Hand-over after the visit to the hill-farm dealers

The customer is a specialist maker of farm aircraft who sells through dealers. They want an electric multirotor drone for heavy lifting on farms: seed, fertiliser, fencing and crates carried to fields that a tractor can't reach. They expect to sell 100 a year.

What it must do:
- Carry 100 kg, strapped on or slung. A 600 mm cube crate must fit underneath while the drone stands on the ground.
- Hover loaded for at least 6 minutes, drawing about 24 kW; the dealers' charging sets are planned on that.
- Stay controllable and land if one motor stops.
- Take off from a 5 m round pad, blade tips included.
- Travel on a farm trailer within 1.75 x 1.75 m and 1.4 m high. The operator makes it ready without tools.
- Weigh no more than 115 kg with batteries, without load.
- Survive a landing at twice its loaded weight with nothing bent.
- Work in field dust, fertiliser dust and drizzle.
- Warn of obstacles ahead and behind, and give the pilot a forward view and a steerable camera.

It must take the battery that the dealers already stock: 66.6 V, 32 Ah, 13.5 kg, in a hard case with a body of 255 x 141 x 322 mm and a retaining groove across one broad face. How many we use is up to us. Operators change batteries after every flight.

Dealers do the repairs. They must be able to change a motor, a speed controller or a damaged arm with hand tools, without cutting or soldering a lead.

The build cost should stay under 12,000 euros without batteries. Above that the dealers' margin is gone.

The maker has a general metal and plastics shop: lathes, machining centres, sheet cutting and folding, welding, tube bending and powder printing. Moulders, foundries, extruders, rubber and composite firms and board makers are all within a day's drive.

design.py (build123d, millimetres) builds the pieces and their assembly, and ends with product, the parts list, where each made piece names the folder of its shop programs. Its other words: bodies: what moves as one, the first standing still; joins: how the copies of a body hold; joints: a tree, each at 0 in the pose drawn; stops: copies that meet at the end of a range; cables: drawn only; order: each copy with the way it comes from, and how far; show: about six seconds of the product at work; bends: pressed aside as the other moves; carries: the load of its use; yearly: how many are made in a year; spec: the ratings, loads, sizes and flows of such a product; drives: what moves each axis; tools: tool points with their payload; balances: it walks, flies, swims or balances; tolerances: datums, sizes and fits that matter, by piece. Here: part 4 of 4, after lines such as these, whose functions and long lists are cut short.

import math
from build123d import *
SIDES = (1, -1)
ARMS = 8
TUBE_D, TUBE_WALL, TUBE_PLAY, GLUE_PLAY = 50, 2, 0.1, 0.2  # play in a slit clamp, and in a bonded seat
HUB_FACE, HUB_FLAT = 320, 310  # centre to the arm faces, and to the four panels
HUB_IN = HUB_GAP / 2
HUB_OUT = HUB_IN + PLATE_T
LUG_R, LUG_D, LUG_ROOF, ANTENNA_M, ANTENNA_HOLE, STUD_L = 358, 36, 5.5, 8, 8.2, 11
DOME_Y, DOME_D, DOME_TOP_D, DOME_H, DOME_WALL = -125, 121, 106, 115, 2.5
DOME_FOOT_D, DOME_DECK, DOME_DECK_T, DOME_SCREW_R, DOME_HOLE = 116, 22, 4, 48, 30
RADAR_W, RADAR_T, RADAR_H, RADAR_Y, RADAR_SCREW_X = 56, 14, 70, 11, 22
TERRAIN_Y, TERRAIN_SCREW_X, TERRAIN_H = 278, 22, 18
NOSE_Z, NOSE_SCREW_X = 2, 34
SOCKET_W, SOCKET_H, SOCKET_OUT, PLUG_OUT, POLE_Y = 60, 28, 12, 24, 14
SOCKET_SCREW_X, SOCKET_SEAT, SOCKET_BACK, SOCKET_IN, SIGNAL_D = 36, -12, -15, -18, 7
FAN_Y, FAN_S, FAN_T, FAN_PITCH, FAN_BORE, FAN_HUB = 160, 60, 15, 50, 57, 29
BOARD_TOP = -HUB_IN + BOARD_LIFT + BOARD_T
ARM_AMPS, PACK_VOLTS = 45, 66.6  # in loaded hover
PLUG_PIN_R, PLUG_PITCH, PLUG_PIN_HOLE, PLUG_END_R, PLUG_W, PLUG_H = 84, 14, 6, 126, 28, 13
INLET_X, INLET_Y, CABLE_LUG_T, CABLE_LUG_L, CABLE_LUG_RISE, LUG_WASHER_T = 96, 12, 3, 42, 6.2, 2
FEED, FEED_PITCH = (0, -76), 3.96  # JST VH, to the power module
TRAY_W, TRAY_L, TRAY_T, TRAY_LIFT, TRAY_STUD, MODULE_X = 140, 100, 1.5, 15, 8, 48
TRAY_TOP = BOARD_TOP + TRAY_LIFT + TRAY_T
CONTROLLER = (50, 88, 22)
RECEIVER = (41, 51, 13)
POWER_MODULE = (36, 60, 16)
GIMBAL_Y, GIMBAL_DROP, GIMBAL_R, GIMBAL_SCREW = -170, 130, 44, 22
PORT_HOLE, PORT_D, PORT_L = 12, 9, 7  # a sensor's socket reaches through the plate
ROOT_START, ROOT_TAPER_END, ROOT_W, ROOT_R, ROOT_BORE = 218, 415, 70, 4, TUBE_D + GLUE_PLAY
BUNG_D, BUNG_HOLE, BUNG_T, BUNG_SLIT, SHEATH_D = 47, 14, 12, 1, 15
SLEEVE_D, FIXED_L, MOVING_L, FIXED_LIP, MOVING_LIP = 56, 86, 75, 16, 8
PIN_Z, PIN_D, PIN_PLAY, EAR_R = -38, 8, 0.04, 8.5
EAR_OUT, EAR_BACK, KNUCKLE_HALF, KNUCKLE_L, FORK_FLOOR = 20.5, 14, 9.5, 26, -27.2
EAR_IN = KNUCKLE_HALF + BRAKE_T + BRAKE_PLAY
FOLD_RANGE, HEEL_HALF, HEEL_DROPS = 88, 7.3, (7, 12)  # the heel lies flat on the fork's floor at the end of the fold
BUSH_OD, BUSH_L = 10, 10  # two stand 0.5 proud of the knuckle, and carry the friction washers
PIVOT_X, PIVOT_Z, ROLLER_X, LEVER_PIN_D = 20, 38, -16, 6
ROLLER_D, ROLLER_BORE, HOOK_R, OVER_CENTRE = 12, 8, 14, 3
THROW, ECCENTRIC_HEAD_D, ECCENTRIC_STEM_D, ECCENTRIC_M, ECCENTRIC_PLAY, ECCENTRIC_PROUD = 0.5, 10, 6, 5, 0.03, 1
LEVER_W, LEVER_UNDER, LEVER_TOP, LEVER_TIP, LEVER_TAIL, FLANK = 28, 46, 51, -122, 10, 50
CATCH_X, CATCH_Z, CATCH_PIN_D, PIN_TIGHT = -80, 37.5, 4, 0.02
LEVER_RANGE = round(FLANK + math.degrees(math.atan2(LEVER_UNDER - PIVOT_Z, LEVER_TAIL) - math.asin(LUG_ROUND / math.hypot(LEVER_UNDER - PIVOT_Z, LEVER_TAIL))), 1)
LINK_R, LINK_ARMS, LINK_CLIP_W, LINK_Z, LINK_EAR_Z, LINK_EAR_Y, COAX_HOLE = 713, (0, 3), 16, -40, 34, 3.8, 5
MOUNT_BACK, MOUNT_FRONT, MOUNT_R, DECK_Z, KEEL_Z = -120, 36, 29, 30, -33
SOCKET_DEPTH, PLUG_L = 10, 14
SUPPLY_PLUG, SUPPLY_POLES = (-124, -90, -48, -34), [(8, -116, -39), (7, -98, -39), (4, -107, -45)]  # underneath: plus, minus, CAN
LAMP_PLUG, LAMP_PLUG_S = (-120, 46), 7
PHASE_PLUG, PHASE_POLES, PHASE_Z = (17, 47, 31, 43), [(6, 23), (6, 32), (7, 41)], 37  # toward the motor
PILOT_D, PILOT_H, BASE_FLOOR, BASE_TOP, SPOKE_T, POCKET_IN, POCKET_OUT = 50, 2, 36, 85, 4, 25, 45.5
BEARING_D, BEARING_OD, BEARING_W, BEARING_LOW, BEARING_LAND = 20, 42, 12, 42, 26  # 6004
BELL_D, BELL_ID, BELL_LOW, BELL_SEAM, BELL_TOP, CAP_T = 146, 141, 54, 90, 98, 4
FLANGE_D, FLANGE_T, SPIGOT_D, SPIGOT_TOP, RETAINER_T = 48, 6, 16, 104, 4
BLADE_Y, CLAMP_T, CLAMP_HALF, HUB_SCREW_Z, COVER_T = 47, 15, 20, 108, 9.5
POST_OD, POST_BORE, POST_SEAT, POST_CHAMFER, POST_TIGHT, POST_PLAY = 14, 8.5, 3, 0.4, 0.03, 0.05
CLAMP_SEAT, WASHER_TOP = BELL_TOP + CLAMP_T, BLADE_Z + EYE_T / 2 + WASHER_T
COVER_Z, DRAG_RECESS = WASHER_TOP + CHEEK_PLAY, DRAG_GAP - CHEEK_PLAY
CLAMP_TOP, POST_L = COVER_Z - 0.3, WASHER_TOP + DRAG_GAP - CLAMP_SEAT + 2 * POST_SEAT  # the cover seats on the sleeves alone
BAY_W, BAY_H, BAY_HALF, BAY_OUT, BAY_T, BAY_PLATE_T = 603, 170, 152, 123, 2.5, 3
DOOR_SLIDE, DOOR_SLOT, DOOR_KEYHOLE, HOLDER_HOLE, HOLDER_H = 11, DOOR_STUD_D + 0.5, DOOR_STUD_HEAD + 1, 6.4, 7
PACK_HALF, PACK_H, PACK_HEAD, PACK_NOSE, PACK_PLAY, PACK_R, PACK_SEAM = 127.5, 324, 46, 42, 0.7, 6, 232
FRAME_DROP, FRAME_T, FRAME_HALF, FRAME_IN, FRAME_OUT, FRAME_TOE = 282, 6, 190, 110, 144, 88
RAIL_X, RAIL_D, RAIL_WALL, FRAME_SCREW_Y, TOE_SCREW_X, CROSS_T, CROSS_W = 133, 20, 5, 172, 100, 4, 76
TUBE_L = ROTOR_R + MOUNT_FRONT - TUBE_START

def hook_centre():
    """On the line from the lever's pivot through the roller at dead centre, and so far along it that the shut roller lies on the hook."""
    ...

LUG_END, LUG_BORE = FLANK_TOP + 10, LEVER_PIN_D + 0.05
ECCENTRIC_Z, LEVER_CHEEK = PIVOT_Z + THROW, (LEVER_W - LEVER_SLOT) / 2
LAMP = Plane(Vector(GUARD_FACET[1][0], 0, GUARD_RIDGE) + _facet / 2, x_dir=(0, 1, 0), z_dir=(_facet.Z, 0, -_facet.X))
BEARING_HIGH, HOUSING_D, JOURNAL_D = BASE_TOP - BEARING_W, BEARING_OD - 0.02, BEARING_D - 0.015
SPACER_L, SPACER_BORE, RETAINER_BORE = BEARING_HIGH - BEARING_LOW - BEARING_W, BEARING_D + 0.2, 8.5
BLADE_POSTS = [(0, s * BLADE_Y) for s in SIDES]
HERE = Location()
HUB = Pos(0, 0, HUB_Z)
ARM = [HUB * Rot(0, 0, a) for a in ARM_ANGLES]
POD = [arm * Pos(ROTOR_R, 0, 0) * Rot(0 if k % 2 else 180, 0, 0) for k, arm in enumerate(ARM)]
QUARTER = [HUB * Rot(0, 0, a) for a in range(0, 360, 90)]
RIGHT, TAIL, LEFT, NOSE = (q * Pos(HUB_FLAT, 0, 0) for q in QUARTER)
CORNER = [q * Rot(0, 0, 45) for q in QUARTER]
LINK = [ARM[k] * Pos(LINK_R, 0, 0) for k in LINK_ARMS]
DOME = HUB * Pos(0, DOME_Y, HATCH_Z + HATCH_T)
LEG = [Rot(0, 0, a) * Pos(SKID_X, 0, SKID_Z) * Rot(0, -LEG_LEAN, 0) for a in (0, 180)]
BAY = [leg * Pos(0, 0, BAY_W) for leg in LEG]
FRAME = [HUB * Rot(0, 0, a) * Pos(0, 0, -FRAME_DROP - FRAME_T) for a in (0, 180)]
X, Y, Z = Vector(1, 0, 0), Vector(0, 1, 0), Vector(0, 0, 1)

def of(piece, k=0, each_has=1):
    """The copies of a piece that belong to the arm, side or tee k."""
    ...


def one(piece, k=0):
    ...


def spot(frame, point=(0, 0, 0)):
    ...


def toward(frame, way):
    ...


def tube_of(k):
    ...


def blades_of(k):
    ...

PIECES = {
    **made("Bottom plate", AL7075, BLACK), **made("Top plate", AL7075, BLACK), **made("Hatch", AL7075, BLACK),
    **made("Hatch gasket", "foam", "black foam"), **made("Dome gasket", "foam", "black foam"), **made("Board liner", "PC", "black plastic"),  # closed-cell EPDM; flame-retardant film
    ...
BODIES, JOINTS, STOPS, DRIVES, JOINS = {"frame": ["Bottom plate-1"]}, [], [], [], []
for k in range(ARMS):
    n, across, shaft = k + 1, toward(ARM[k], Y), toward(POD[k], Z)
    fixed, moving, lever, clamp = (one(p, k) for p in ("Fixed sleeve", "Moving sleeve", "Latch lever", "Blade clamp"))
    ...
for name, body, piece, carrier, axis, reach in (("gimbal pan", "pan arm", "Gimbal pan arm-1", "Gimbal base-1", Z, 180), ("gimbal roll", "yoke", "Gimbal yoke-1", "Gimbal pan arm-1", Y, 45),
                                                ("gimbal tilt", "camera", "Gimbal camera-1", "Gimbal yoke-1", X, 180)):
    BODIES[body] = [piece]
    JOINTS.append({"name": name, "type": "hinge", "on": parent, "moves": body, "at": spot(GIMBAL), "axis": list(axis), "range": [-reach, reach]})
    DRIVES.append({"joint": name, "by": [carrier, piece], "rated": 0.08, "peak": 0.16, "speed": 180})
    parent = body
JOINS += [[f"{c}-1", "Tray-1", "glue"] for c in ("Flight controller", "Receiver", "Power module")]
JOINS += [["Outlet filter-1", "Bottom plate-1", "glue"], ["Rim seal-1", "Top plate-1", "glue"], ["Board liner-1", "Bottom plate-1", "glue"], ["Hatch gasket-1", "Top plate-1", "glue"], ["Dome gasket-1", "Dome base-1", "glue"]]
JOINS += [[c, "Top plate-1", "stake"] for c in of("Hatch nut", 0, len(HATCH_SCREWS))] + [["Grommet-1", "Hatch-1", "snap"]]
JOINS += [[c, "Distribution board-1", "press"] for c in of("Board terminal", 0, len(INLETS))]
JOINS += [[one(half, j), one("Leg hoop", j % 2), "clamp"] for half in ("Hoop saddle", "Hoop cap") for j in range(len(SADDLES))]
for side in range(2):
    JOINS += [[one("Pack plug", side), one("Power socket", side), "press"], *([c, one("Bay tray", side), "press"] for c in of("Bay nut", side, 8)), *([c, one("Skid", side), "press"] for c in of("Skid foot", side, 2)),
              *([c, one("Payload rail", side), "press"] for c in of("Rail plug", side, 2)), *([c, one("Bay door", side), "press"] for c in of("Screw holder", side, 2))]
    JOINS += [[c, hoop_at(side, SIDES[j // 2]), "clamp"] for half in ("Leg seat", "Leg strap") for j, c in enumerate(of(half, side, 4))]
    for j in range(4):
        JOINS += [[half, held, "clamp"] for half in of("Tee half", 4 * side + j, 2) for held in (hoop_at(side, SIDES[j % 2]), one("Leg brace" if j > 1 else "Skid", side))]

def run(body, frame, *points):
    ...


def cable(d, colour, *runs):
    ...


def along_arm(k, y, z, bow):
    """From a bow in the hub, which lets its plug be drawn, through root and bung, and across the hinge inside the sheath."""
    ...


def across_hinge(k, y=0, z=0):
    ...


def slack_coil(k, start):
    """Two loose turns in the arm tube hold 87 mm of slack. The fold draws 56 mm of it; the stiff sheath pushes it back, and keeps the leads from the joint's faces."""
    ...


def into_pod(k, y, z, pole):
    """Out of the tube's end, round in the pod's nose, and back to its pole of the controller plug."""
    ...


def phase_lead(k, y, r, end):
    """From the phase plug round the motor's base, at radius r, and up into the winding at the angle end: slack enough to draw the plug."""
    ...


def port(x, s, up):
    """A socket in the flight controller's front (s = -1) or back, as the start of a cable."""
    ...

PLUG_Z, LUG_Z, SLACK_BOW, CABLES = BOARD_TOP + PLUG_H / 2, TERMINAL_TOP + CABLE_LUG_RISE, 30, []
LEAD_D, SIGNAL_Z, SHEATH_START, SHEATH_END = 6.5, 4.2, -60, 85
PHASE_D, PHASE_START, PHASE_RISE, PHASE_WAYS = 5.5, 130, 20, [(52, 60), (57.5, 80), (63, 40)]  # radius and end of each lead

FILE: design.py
for k in range(ARMS):
    for s, colour, z, pole in ((1, "black", -4, SUPPLY_POLES[1]), (-1, "red", -15, SUPPLY_POLES[0])):
        y = s * PLUG_PITCH / 2
        CABLES.append(cable(LEAD_D, colour, run("frame", ARM[k], ((PLUG_END_R, y, PLUG_Z), X)), along_arm(k, s * LEAD_D / 2, 0, (y, PLUG_Z)),
                            slack_coil(k, 90 - 90 * s), into_pod(k, 7, z, pole)))
    CABLES.append(cable(4, "grey", port((19, 7, -7, -19, -19, -7, 7, 19)[k], SIDES[k // 4], 12), run("frame", ARM[k], ((PLUG_END_R, 0, 8), X)), along_arm(k, 0, SIGNAL_Z, (0, 10)),
                        slack_coil(k, 90), into_pod(k, -4, -9.5, SUPPLY_POLES[2])))
    CABLES.append(cable(SHEATH_D, "black", across_hinge(k)))  # the sheath round the leads
    CABLES += [cable(PHASE_D, "black", phase_lead(k, y, *way)) for (_, y), way in zip(PHASE_POLES, PHASE_WAYS)]
    CABLES.append(cable(2.5, "grey", run(f"arm {k + 1}", POD[k], ((*LAMP_PLUG, DECK_Z - LAMP_PLUG_S), -Z), ((-105, 48, 8), X), ((32, 48, 0), X), ((54, 24, -10), (0.2, -1, -0.3)),
                                         (LAMP.origin - LAMP.z_dir * 8, LAMP.z_dir), (LAMP.origin, LAMP.z_dir))))
for panel, quarter, bay in zip((RIGHT, LEFT), QUARTER[::2], BAY):
    for d, y, spread in ((9, POLE_Y, 20), (9, -POLE_Y, -20), (4, 0, 0)):  # the pack's plus, minus and signal leads
        CABLES.append(cable(d, "black", run("frame", panel, (((SOCKET_OUT + PLUG_OUT) / 2, y, -SOCKET_H / 2), -Z), ((SOCKET_OUT, y + spread, -66), -Z)), run("frame", bay, ((0, y, PACK_H), -Z))))
    for s, colour in zip(SIDES, ("red", "black")):
        CABLES.append(cable(10, colour, run("frame", panel, ((SOCKET_IN, s * POLE_Y, 0), -X)),
                            run("frame", quarter, ((ROOT_START, s * POLE_Y, -14), -X), ((INLET_X + CABLE_LUG_L, s * INLET_Y, LUG_Z), -X))))
    CABLES.append(cable(3, "grey", run("frame", panel, ((SOCKET_IN, 0, 0), -X)), run("frame", quarter, ((INLET_X + CABLE_LUG_L, 0, TRAY_TOP + 18), -X), ((CONTROLLER[0] / 2, 0, TRAY_TOP + 18), -X))))
MODULE_Z = TRAY_TOP + 6
for s, size in zip(SIDES, (RECEIVER, POWER_MODULE)):
    CABLES.append(cable(3, "grey", port(s * 14, 1, 6), run("frame", HUB, ((s * 31, 61, MODULE_Z), X * s), ((s * MODULE_X, 44, MODULE_Z), -Y), ((s * MODULE_X, size[1] / 2, MODULE_Z), -Y))))
    for end, lug in ((-1, 2.5 + s / 2), (1, 0.5 - s / 2)):  # satellite antennas in front, whips behind
        CABLES.append(cable(2.5, "black", port(s * 21, end, 18), run("frame", CORNER[int(lug)], ((190, 0, 16), X), ((LUG_R - 12, 0, 12), X), ((LUG_R, 0, HUB_OUT - STUD_L), Z))))
    CABLES.append(cable(3, "grey", port(s * 3, -1, 18),  # the loop lets the hatch lift far enough to unplug the radars
                        run("frame", HUB, ((s * 60, -100, 20), (s, -1, 0)), ((s * 75, -150, 16), -Y), ((s * 40, -180, 10), -X * s), ((s * 3, DOME_Y - 18, 10), Y), ((s * 3, DOME_Y, HUB_IN), Z)),
                        run("frame", DOME, ((s * 3, 0, 2), Z), ((s * 3, s * RADAR_Y, DOME_DECK), Z))))
for k, x, by in zip(LINK_ARMS, (58, 40), ((110, 70, 10), (-20, 100, 16))):
    CABLES.append(cable(2.5, "black", run("frame", HUB, ((x, RECEIVER[1] / 2, MODULE_Z), Y), (by, X * (1 if k == 0 else -1))), along_arm(k, 0, -SIGNAL_Z, (0, -18)),
                        # a hairpin beyond the antenna holds this lead's slack
                        run(f"arm {k + 1}", LINK[LINK_ARMS.index(k)], ((60, 0, -SIGNAL_Z), X), ((68, 0, -SIGNAL_Z - 8), -Z), ((60, 0, -SIGNAL_Z - 16), -X), ((9, 0, -16), -X),
                            ((0, 0, -TUBE_D / 2), -Z), ((0, 0, LINK_Z + STUD_L), -Z))))
CABLES += [
    *(cable(2, colour, run("frame", HUB, ((FEED[0] + x, FEED[1], BOARD_TOP + 8), Z), ((x - 32, -56, MODULE_Z + 2), (-1, 1, 0)), ((x - MODULE_X, -POWER_MODULE[1] / 2, MODULE_Z + 2), Y)))
      for x, colour in ((-FEED_PITCH / 2, "red"), (FEED_PITCH / 2, "black"))),
    cable(2.5, "red", run("frame", HUB, ((-58, POWER_MODULE[1] / 2, MODULE_Z), Y), ((-20, 100, 0), (1, 1, -0.5)), ((0, FAN_Y - FAN_S / 2, FAN_T - 3 - HUB_IN), Y))),
    cable(4, "grey", port(-13, -1, 6), run("frame", HUB, ((-24, -180, 6), -Y), ((0, 20 - HUB_FLAT, NOSE_Z), -Y), ((0, -HUB_FLAT, NOSE_Z), -Y))),
    cable(4, "grey", port(13, -1, 6), run("frame", HUB, ((0, GIMBAL_Y + 22, -2), -Y), ((0, GIMBAL_Y, PORT_L - HUB_OUT), -Z))),
    cable(3, "grey", port(0, 1, 12), run("frame", HUB, ((0, TERRAIN_Y - 22, -2), Y), ((0, TERRAIN_Y, PORT_L - HUB_OUT), -Z)))]


def put(copies, way, travel=40, frame=HERE):
    return {"put": [copies] if isinstance(copies, str) else list(copies), "from": toward(frame, way), "travel": travel}


def path(frame, *moves):
    return [[length * v for v in toward(frame, way)] for way, length in moves]


def first(copy):
    return {"put": [copy]}


def wound(copy):
    return {"put": [copy], "in_place": "wound"}


def group(name, *steps):
    return {"group": name, "steps": list(steps)}


def wall_screws(top, panels):
    """Those in the top plate or the bottom plate, for the panels or the corner walls."""
    return [c for quarter in range(4) for c in of("Wall screw", 8 * top + 2 * quarter + panels, 2)]


ORDER = [first("Bottom plate-1"), put(of("Corner wall", 0, 4), Z, 80), put(wall_screws(top=False, panels=False), -Z),
         *(put(one("Arm root", k), X, 130, ARM[k]) for k in range(ARMS)), put([c for k in range(ARMS) for c in of("Root screw, thread lock", k, 12)[:6]], -Z),
         put(of("Spacer post", 0, 8), Z, 70), put(of("Hoop saddle", 0, 4), -Z), put(of("Leg hoop", 0, 2), -Z), put(of("Hoop cap", 0, 4), -Z),
         put(of("Saddle screw", 0, 8) + of("Cap screw", 0, 8), -Z, 60)]
for side, leg in enumerate(LEG):
    # a brace tee's first half lies outside its leg, like a skid tee's
    halves = [of("Tee half", 4 * side + j, 2) for j in range(4)]
    ORDER += [put([h[1] for h in halves], -X, 40, leg), put([one("Skid", side), one("Leg brace", side)], X, 60, leg), put([h[0] for h in halves], X, 40, leg),
              put(of("Tee screw", side, 8)[::2], X, 30, leg), put(of("Tee screw", side, 8)[1::2], -X, 30, leg), *(put(c, Y * s, 70, leg) for c, s in zip(of("Skid foot", side, 2), SIDES)),
              put(of("Leg seat", side, 4), -X, 30, leg), put(of("Leg strap", side, 4), X, 30, leg), put(one("Bay plate", side), -X, 30, leg), put(of("Strap screw", side, 8), -X, 40, leg),
              group(f"bay {side + 1}", first(one("Bay tray", side)), *({"put": of("Bay nut", 2 * side + j, 4), "path": path(leg, (X * s, 20), (Z, BAY_H))} for j, s in enumerate(SIDES))),
              put(f"@bay {side + 1}", X, 60, leg), put(of("Bay screw", side, 4), -X, 20, leg), put(of("Door stud", side, 2), X, 20, leg)]
ORDER += [
    put(of("Payload post", 0, 4), -Z), put(of("Payload screw, thread lock", 0, 4), Z, 70), put(of("Payload side", 0, 2), -Z), put(of("Payload screw, thread lock", 1, 4), -Z), put(of("Payload cross plate", 0, 2), -Z),
    put(of("Cross plate screw", 0, 4), -Z), put(of("Payload rail", 0, 2), Z), put(of("Rail screw", 0, 4), -Z),
    put(of("Rail stop", 0, 4), Z), put(of("Stop screw", 0, 4), Z, 70), put(of("Lashing eye", 0, 4), -Z),
    *(put(one("Rail plug", 2 * side + j), Y * s, 20, frame) for side, frame in enumerate(FRAME) for j, s in enumerate(SIDES)),
    put(["Gimbal base-1", "Gimbal pan arm-1", "Gimbal yoke-1", "Gimbal camera-1"], -Z, 20), put("Terrain radar-1", -Z), put(of("Sensor screw", 0, 6), Z, 70),
    put(["Fan frame-1", "Fan rotor-1"], Z, 70), put(["Filter frame-1", "Air filter-1"], -Z), put(of("Fan screw", 0, 4), -Z), put(of("Fan nut", 0, 4), Z, 70), put("Outlet filter-1", Z, 70),
    put("Board liner-1", Z, 70), put(of("Board standoff", 0, 4), Z, 70), put(of("Standoff screw", 0, 4), -Z, 20),
    group("board", first("Distribution board-1"), put(of("Arm plug", 0, ARMS), Z), put(of("Board terminal", 0, 4), Z)),
    put("@board", Z, 70), put(of("Tray standoff", 0, 4), Z, 70), put("Tray-1", Z, 70), put(of("Tray screw", 0, 4), Z), put(["Flight controller-1", "Receiver-1", "Power module-1"], Z),
    *(put(c, -X, 60, corner) for c, corner in zip(of("Antenna nut", 0, 4), CORNER)), put(of("Satellite antenna", 0, 2) + of("Whip antenna", 0, 2), Z)]
# the hub is shut before any arm hangs on it; what is left to do inside is done through the hatch
ORDER += [group("top", first("Top plate-1"), put(of("Hatch nut", 0, 8), Z), put("Hatch gasket-1", Z), wound("Rim seal-1")), put("@top", Z),
          put([c for k in range(ARMS) for c in of("Root screw, thread lock", k, 12)[6:]] + wall_screws(top=True, panels=False) + of("Post screw, thread lock", 0, 8), Z)]
for k, arm in enumerate(ARM):
    # each bond is pinned by its screws while the glue is wet, and has cured before the outer arms are hung
    ORDER += [put(one("Inner tube", k), X, 220, arm), put(one("Tube screw", k), Z), put(one("Fixed sleeve", k), X, 100, arm),
              *(put(c, Y * s, 20, arm) for c, s in zip(of("Sleeve screw", k, 4), SIDES)), put(one("Catch spring", k), Z), put(of("Catch screw", k, 2), Z)]
for k, (arm, pod) in enumerate(zip(ARM, POD)):
    n, outer, inner = k + 1, of("Bearing outer ring", k, 2), of("Bearing inner ring", k, 2)
    antenna_steps = [step for j, link_arm in enumerate(LINK_ARMS) if link_arm == k for step in (
        put(one("Antenna clip", j), X, TUBE_L, arm), put(one("Clip screw", j), Y, 30, arm), put(one("Link antenna", j), -Z))]
    ORDER += [
        # the rotor goes in whole: its shaft is through the upper bearing before the magnets reach the stator
        group(f"bell {n}", first(one("Blade clamp", k)), put(of("Blade sleeve", k, 2), Z, 30, pod), put(one("Bell cap", k), -Z, 30, pod), put(one("Magnet ring", k), -Z, 20, pod),
              put(one("Motor shaft", k), -Z, 70, pod), put(of("Clamp screw", k, 4), Z, 50, pod)),
        group(f"motor {n}", first(one("Motor base", k)), put(one("Stator", k), Z, 40, pod), put([outer[1], inner[1]], Z, 30, pod), put(f"@bell {n}", Z, 60, pod),
              put(one("Bearing spacer", k), -Z, 50, pod), put([outer[0], inner[0]], -Z, 30, pod), put(one("Shaft retainer", k), -Z, 30, pod), put(one("Retainer screw, thread lock", k), -Z, 40, pod)),
        group(f"guard {n}", first(one("Pod guard", k)), put(one("Pod lamp", k), LAMP.z_dir, 20, pod), put(one("Pod top", k), Z, 20, pod)),
        # the outer arm is built and run on the bench, with its harness drawn in, plugs and all
        group(f"outer arm {n}", first(one("Moving sleeve", k)), *(put(c, Y * s, 30, arm) for piece in ("Hinge bush", "Friction washer") for c, s in zip(of(piece, k, 2), SIDES)),
              put(tube_of(k), X, 80, arm), *(put(c, Y * s, 20, arm) for c, s in zip(of("Sleeve screw", k, 4)[2:], SIDES)), *antenna_steps,
              put(one("Motor mount", k), X, 170, pod), put(one("Mount screw", k), -Z, 30, pod), put(of("Pinch screw", k, 3), -Z, 40, pod),
              put(one("Speed controller", k), Z, 40, pod), put(of("Controller screw", k, 2), Z, 60, pod), put(f"@motor {n}", Z, 60, pod), put(of("Base screw", k, 4), Z, 110, pod),
              {"put": [one("Phase plug", k)], "path": path(pod, (X, SOCKET_DEPTH), (Y, 70))}, put(one("Controller plug", k), -Z, 80, pod),
              {"put": [one("Lamp plug", k)], "path": path(pod, (-Z, SOCKET_DEPTH), (Y, 30))},
              put(f"@guard {n}", -Z, 90, pod), put(of("Guard screw", k, 2), -Z, 30, pod), wound(one("Blade tie", k))),
        # the harness's plugs are passed into the hub; the bung is opened round its sheath, and pushed in past the sleeve's lip
        put(one("Cable bung", k), X, 40, arm), put(f"@outer arm {n}", X, 40, arm),
        put(one("Hinge pin", k), Y, 70, arm), put(one("Hinge spring washer", k), -Y, 20, arm), put(one("Hinge nut", k), -Y, 20, arm),
        group(f"lever {n}", first(one("Latch lever", k)), put(one("Latch roller", k), -Z, 20), put([one("Eccentric pin", k), one("Catch pin", k)], Y, 40, arm),
              put(one("Eccentric washer", k), -Y, 20, arm), put(one("Eccentric nut", k), -Y, 20, arm), put(of("Lever washer", k, 2), -Z, 20)),
        put(f"@lever {n}", Z), put(one("Lever pin", k), Y, 40, arm)]
ORDER += [
    # the four panels slide in from outside; a socket comes with its two leads and their lugs, which are screwed down, and undone, through the hatch
    group("nose", first("Nose panel-1"), put(["Pilot camera-1", *of("Night lamp", 0, 2)], -Y), put(of("Camera screw", 0, 2), Y, 20)), put("@nose", -Y, 30),
    *(step for side, panel in enumerate((RIGHT, LEFT)) for step in (
        group(f"side {side + 1}", first(one("Side panel", side)), put(one("Power socket", side), -X, 40, panel), put(of("Socket screw", side, 2), -X, 20, panel)), put(f"@side {side + 1}", X, 30, panel))),
    put("Tail panel-1", Y, 30), put(wall_screws(top=False, panels=True), -Z, 20), put(wall_screws(top=True, panels=True), Z, 20),
    put(of("Cable lug", 0, 4), Z), put(of("Lug washer", 0, 4), Z), put(of("Lug screw", 0, 4), Z, 50),
    group("radar deck", first("Dome base-1"), put("Dome gasket-1", -Z), put(of("Obstacle radar", 0, 2), Z), put(of("Radar screw", 0, 4), -Z)),
    group("hatch", first("Hatch-1"), put("Grommet-1", Z, 20), put("@radar deck", Z), put("Dome-1", Z, 110), put(of("Dome screw", 0, 4), -Z)), put("@hatch", Z), put(of("Hatch screw", 0, 8), Z)]
for level, way in ((range(1, ARMS, 2), Z), (range(0, ARMS, 2), -Z)):
    ORDER += [put([c for k in level for c in copies(k)], way) for copies in (
        lambda k: of("Blade washer", k, 4)[:2], blades_of, lambda k: of("Blade washer", k, 4)[2:], lambda k: of("Drag spring", k, 2),
        lambda k: of("Clamp cover", k), lambda k: of("Blade screw, thread lock", k, 2))]
for side, (leg, panel) in enumerate(zip(LEG, (RIGHT, LEFT))):
    ORDER += [put(one("Battery pack", side), X, 200, leg), group(f"door {side + 1}", first(one("Bay door", side)), put(of("Screw holder", side, 2), X, 20, leg)),
              {"put": [f"@door {side + 1}"], "path": path(leg, (-Y, DOOR_SLIDE), (X, 30))}, put(of("Door screw", side, 2), X, 20, leg), put(one("Pack plug", side), X, 30, panel)]


def fit(at, drawn, nominal, under, over):
    """An ISO fit on a nominal size, given from the size as drawn."""
    return {"at": list(at), "size": [round(nominal + limit - drawn, 3) for limit in (under, over)], "ra": 0.8}


N7, G6, STACK = (-0.033, -0.008), (-0.02, -0.007), 0.02  # the land between the outer rings and the spacer between the inner ones differ by 0.06 at most
LATCH_ZONE = 0.1
BEARING_MIDDLES = [z + BEARING_W / 2 for z in (BEARING_LOW, BEARING_HIGH)]
TOLERANCES = {
    "Motor base": {"datums": [[PILOT_D / 2 + 5, 0, DECK_Z], [PILOT_D / 2, 0, DECK_Z - PILOT_H / 2]],
                   "features": [*(fit((HOUSING_D / 2, 0, z), HOUSING_D, BEARING_OD, *N7) for z in BEARING_MIDDLES),
                                *({"at": [HOUSING_D / 2 - 1, 0, z], "place": STACK} for z in (BEARING_LOW + BEARING_W, BEARING_HIGH))]},
    "Motor shaft": {"datums": [[BEARING_LAND / 2 - 1, 0, BASE_TOP], [JOURNAL_D / 2, 0, BEARING_MIDDLES[1]]], "features": [fit((JOURNAL_D / 2, 0, BEARING_MIDDLES[1]), JOURNAL_D, BEARING_D, *G6)]},
    "Bearing spacer": {"datums": [[BEARING_LAND / 2 - 1, 0, 0]], "features": [{"at": [BEARING_LAND / 2 - 1, 0, SPACER_L], "place": STACK}]},
    # the latch's chain over both sleeves and the lever strays by 0.25 at most, half of what the eccentric takes up
    "Fixed sleeve": {"datums": [[0, 0, SLEEVE_D / 2 - 2], [PIN_D / 2, EAR_OUT - 2, PIN_Z]],
                     "features": [{"at": [PIN_D / 2, EAR_OUT - 2, PIN_Z], "size": "H7", "position": LATCH_ZONE},
                                  {"at": [hook_centre()[0] - HOOK_R, 0, hook_centre()[1]], "position": LATCH_ZONE, "ra": 0.8},
                                  *({"at": [0, s * EAR_IN, PIN_Z - EAR_R + 2], "place": STACK} for s in SIDES)]},
    "Moving sleeve": {"datums": [[0, 0, SLEEVE_D / 2 - 2], [BUSH_OD / 2, 0, PIN_Z]],
                      "features": [{"at": [x + d / 2, 0, z], "size": "H7", "position": LATCH_ZONE} for d, x, z in ((BUSH_OD, 0, PIN_Z), (LUG_BORE, PIVOT_X, PIVOT_Z))]
                      + [{"at": [0, s * KNUCKLE_HALF, PIN_Z - EAR_R + 2], "place": STACK} for s in SIDES]},
    "Latch lever": {"datums": [[0, LEVER_W / 2, LEVER_UNDER], [PIVOT_X, LEVER_W / 2 - 2, PIVOT_Z + (LEVER_PIN_D - PIN_TIGHT) / 2]],
                    "features": [{"at": [ROLLER_X, s * (LEVER_W / 2 - 2), ECCENTRIC_Z + d / 2], "size": "H7", "position": LATCH_ZONE} for d, s in zip((ECCENTRIC_HEAD_D, ECCENTRIC_STEM_D), SIDES)]},
    # the seats' floors and the sleeve's length set the cheeks' play; the seats' places let the cover drop onto both sleeves
    "Blade clamp": {"datums": [[POST_OD, BLADE_Y, CLAMP_SEAT], [SPIGOT_D / 2, 0, BELL_TOP + 5]],
                    "features": [f for _, y in BLADE_POSTS for f in ({"at": [(POST_OD - POST_TIGHT) / 2, y, CLAMP_SEAT - 1], "size": "H7", "position": STACK},
                                                                     {"at": [POST_OD / 2 - 1, y, CLAMP_SEAT - POST_SEAT], "place": STACK})]},
    "Clamp cover": {"datums": [[0, 0, 0], [(POST_OD + POST_PLAY) / 2, BLADE_Y, DRAG_RECESS + 1]],
                    "features": [f for _, y in BLADE_POSTS for f in ({"at": [(POST_OD + POST_PLAY) / 2, y, DRAG_RECESS + 1], "size": "H7", "position": STACK},
                                                                     {"at": [POST_OD / 2 - 1, y, DRAG_RECESS + POST_SEAT], "place": STACK})]},
    "Blade sleeve": {"datums": [[POST_OD / 2 - 1, 0, 0]], "features": [{"at": [POST_OD / 2, 0, POST_L / 2], "size": "h5", "ra": 0.4}, {"at": [POST_OD / 2 - 1, 0, POST_L], "place": STACK / 2}]}}


def on_all_arms(joint, value):
    return {joint.format(k + 1): value for k in range(ARMS)}


product = {
    "name": "Octocopter heavy-lift agricultural drone",
    "yearly": 100,
    "pieces": PIECES, "bodies": BODIES, "joins": JOINS, "joints": JOINTS, "stops": STOPS, "drives": DRIVES, "cables": CABLES, "order": ORDER, "tolerances": TOLERANCES,
    "bends": [[one("Catch spring", k), one("Catch pin", k)] for k in range(ARMS)],
    "balances": True,
    # the payload of 100 kg lies on the two rails between their stops, half on each, lashed to the four eyes; a cargo box or a hook's sling hangs from the eyes
    "tools": [{"on": one("Payload rail", side), "at": spot(frame, (RAIL_X, 0, FRAME_T + RAIL_D)), "payload_kg": 50} for side, frame in enumerate(FRAME)],
    "carries": [{"on": of("Payload rail", 0, 2), "newtons": 1000}],
    "show": [{"move": {**on_all_arms("rotor {}", 360), "gimbal pan": 50}, "seconds": 1},
             {"move": {**on_all_arms("rotor {}", 1440), "gimbal pan": -50, "gimbal roll": 20, "gimbal tilt": 70}, "seconds": 2, "steady": True},
             {"move": {**on_all_arms("rotor {}", 1800), "gimbal pan": 0, "gimbal roll": 0, "gimbal tilt": 0}, "seconds": 1},
             {"move": {**on_all_arms("latch {}", LEVER_RANGE), **on_all_arms("blade {}a", 90), **on_all_arms("blade {}b", -90)}, "seconds": 1},
             {"move": on_all_arms("fold {}", FOLD_RANGE), "seconds": 1.5}],
    "spec": {"grams": 98600, "volts": PACK_VOLTS, "watts": 24000, "run_hours": 0.1, "use": "outdoor", "rpm": 1780},
}
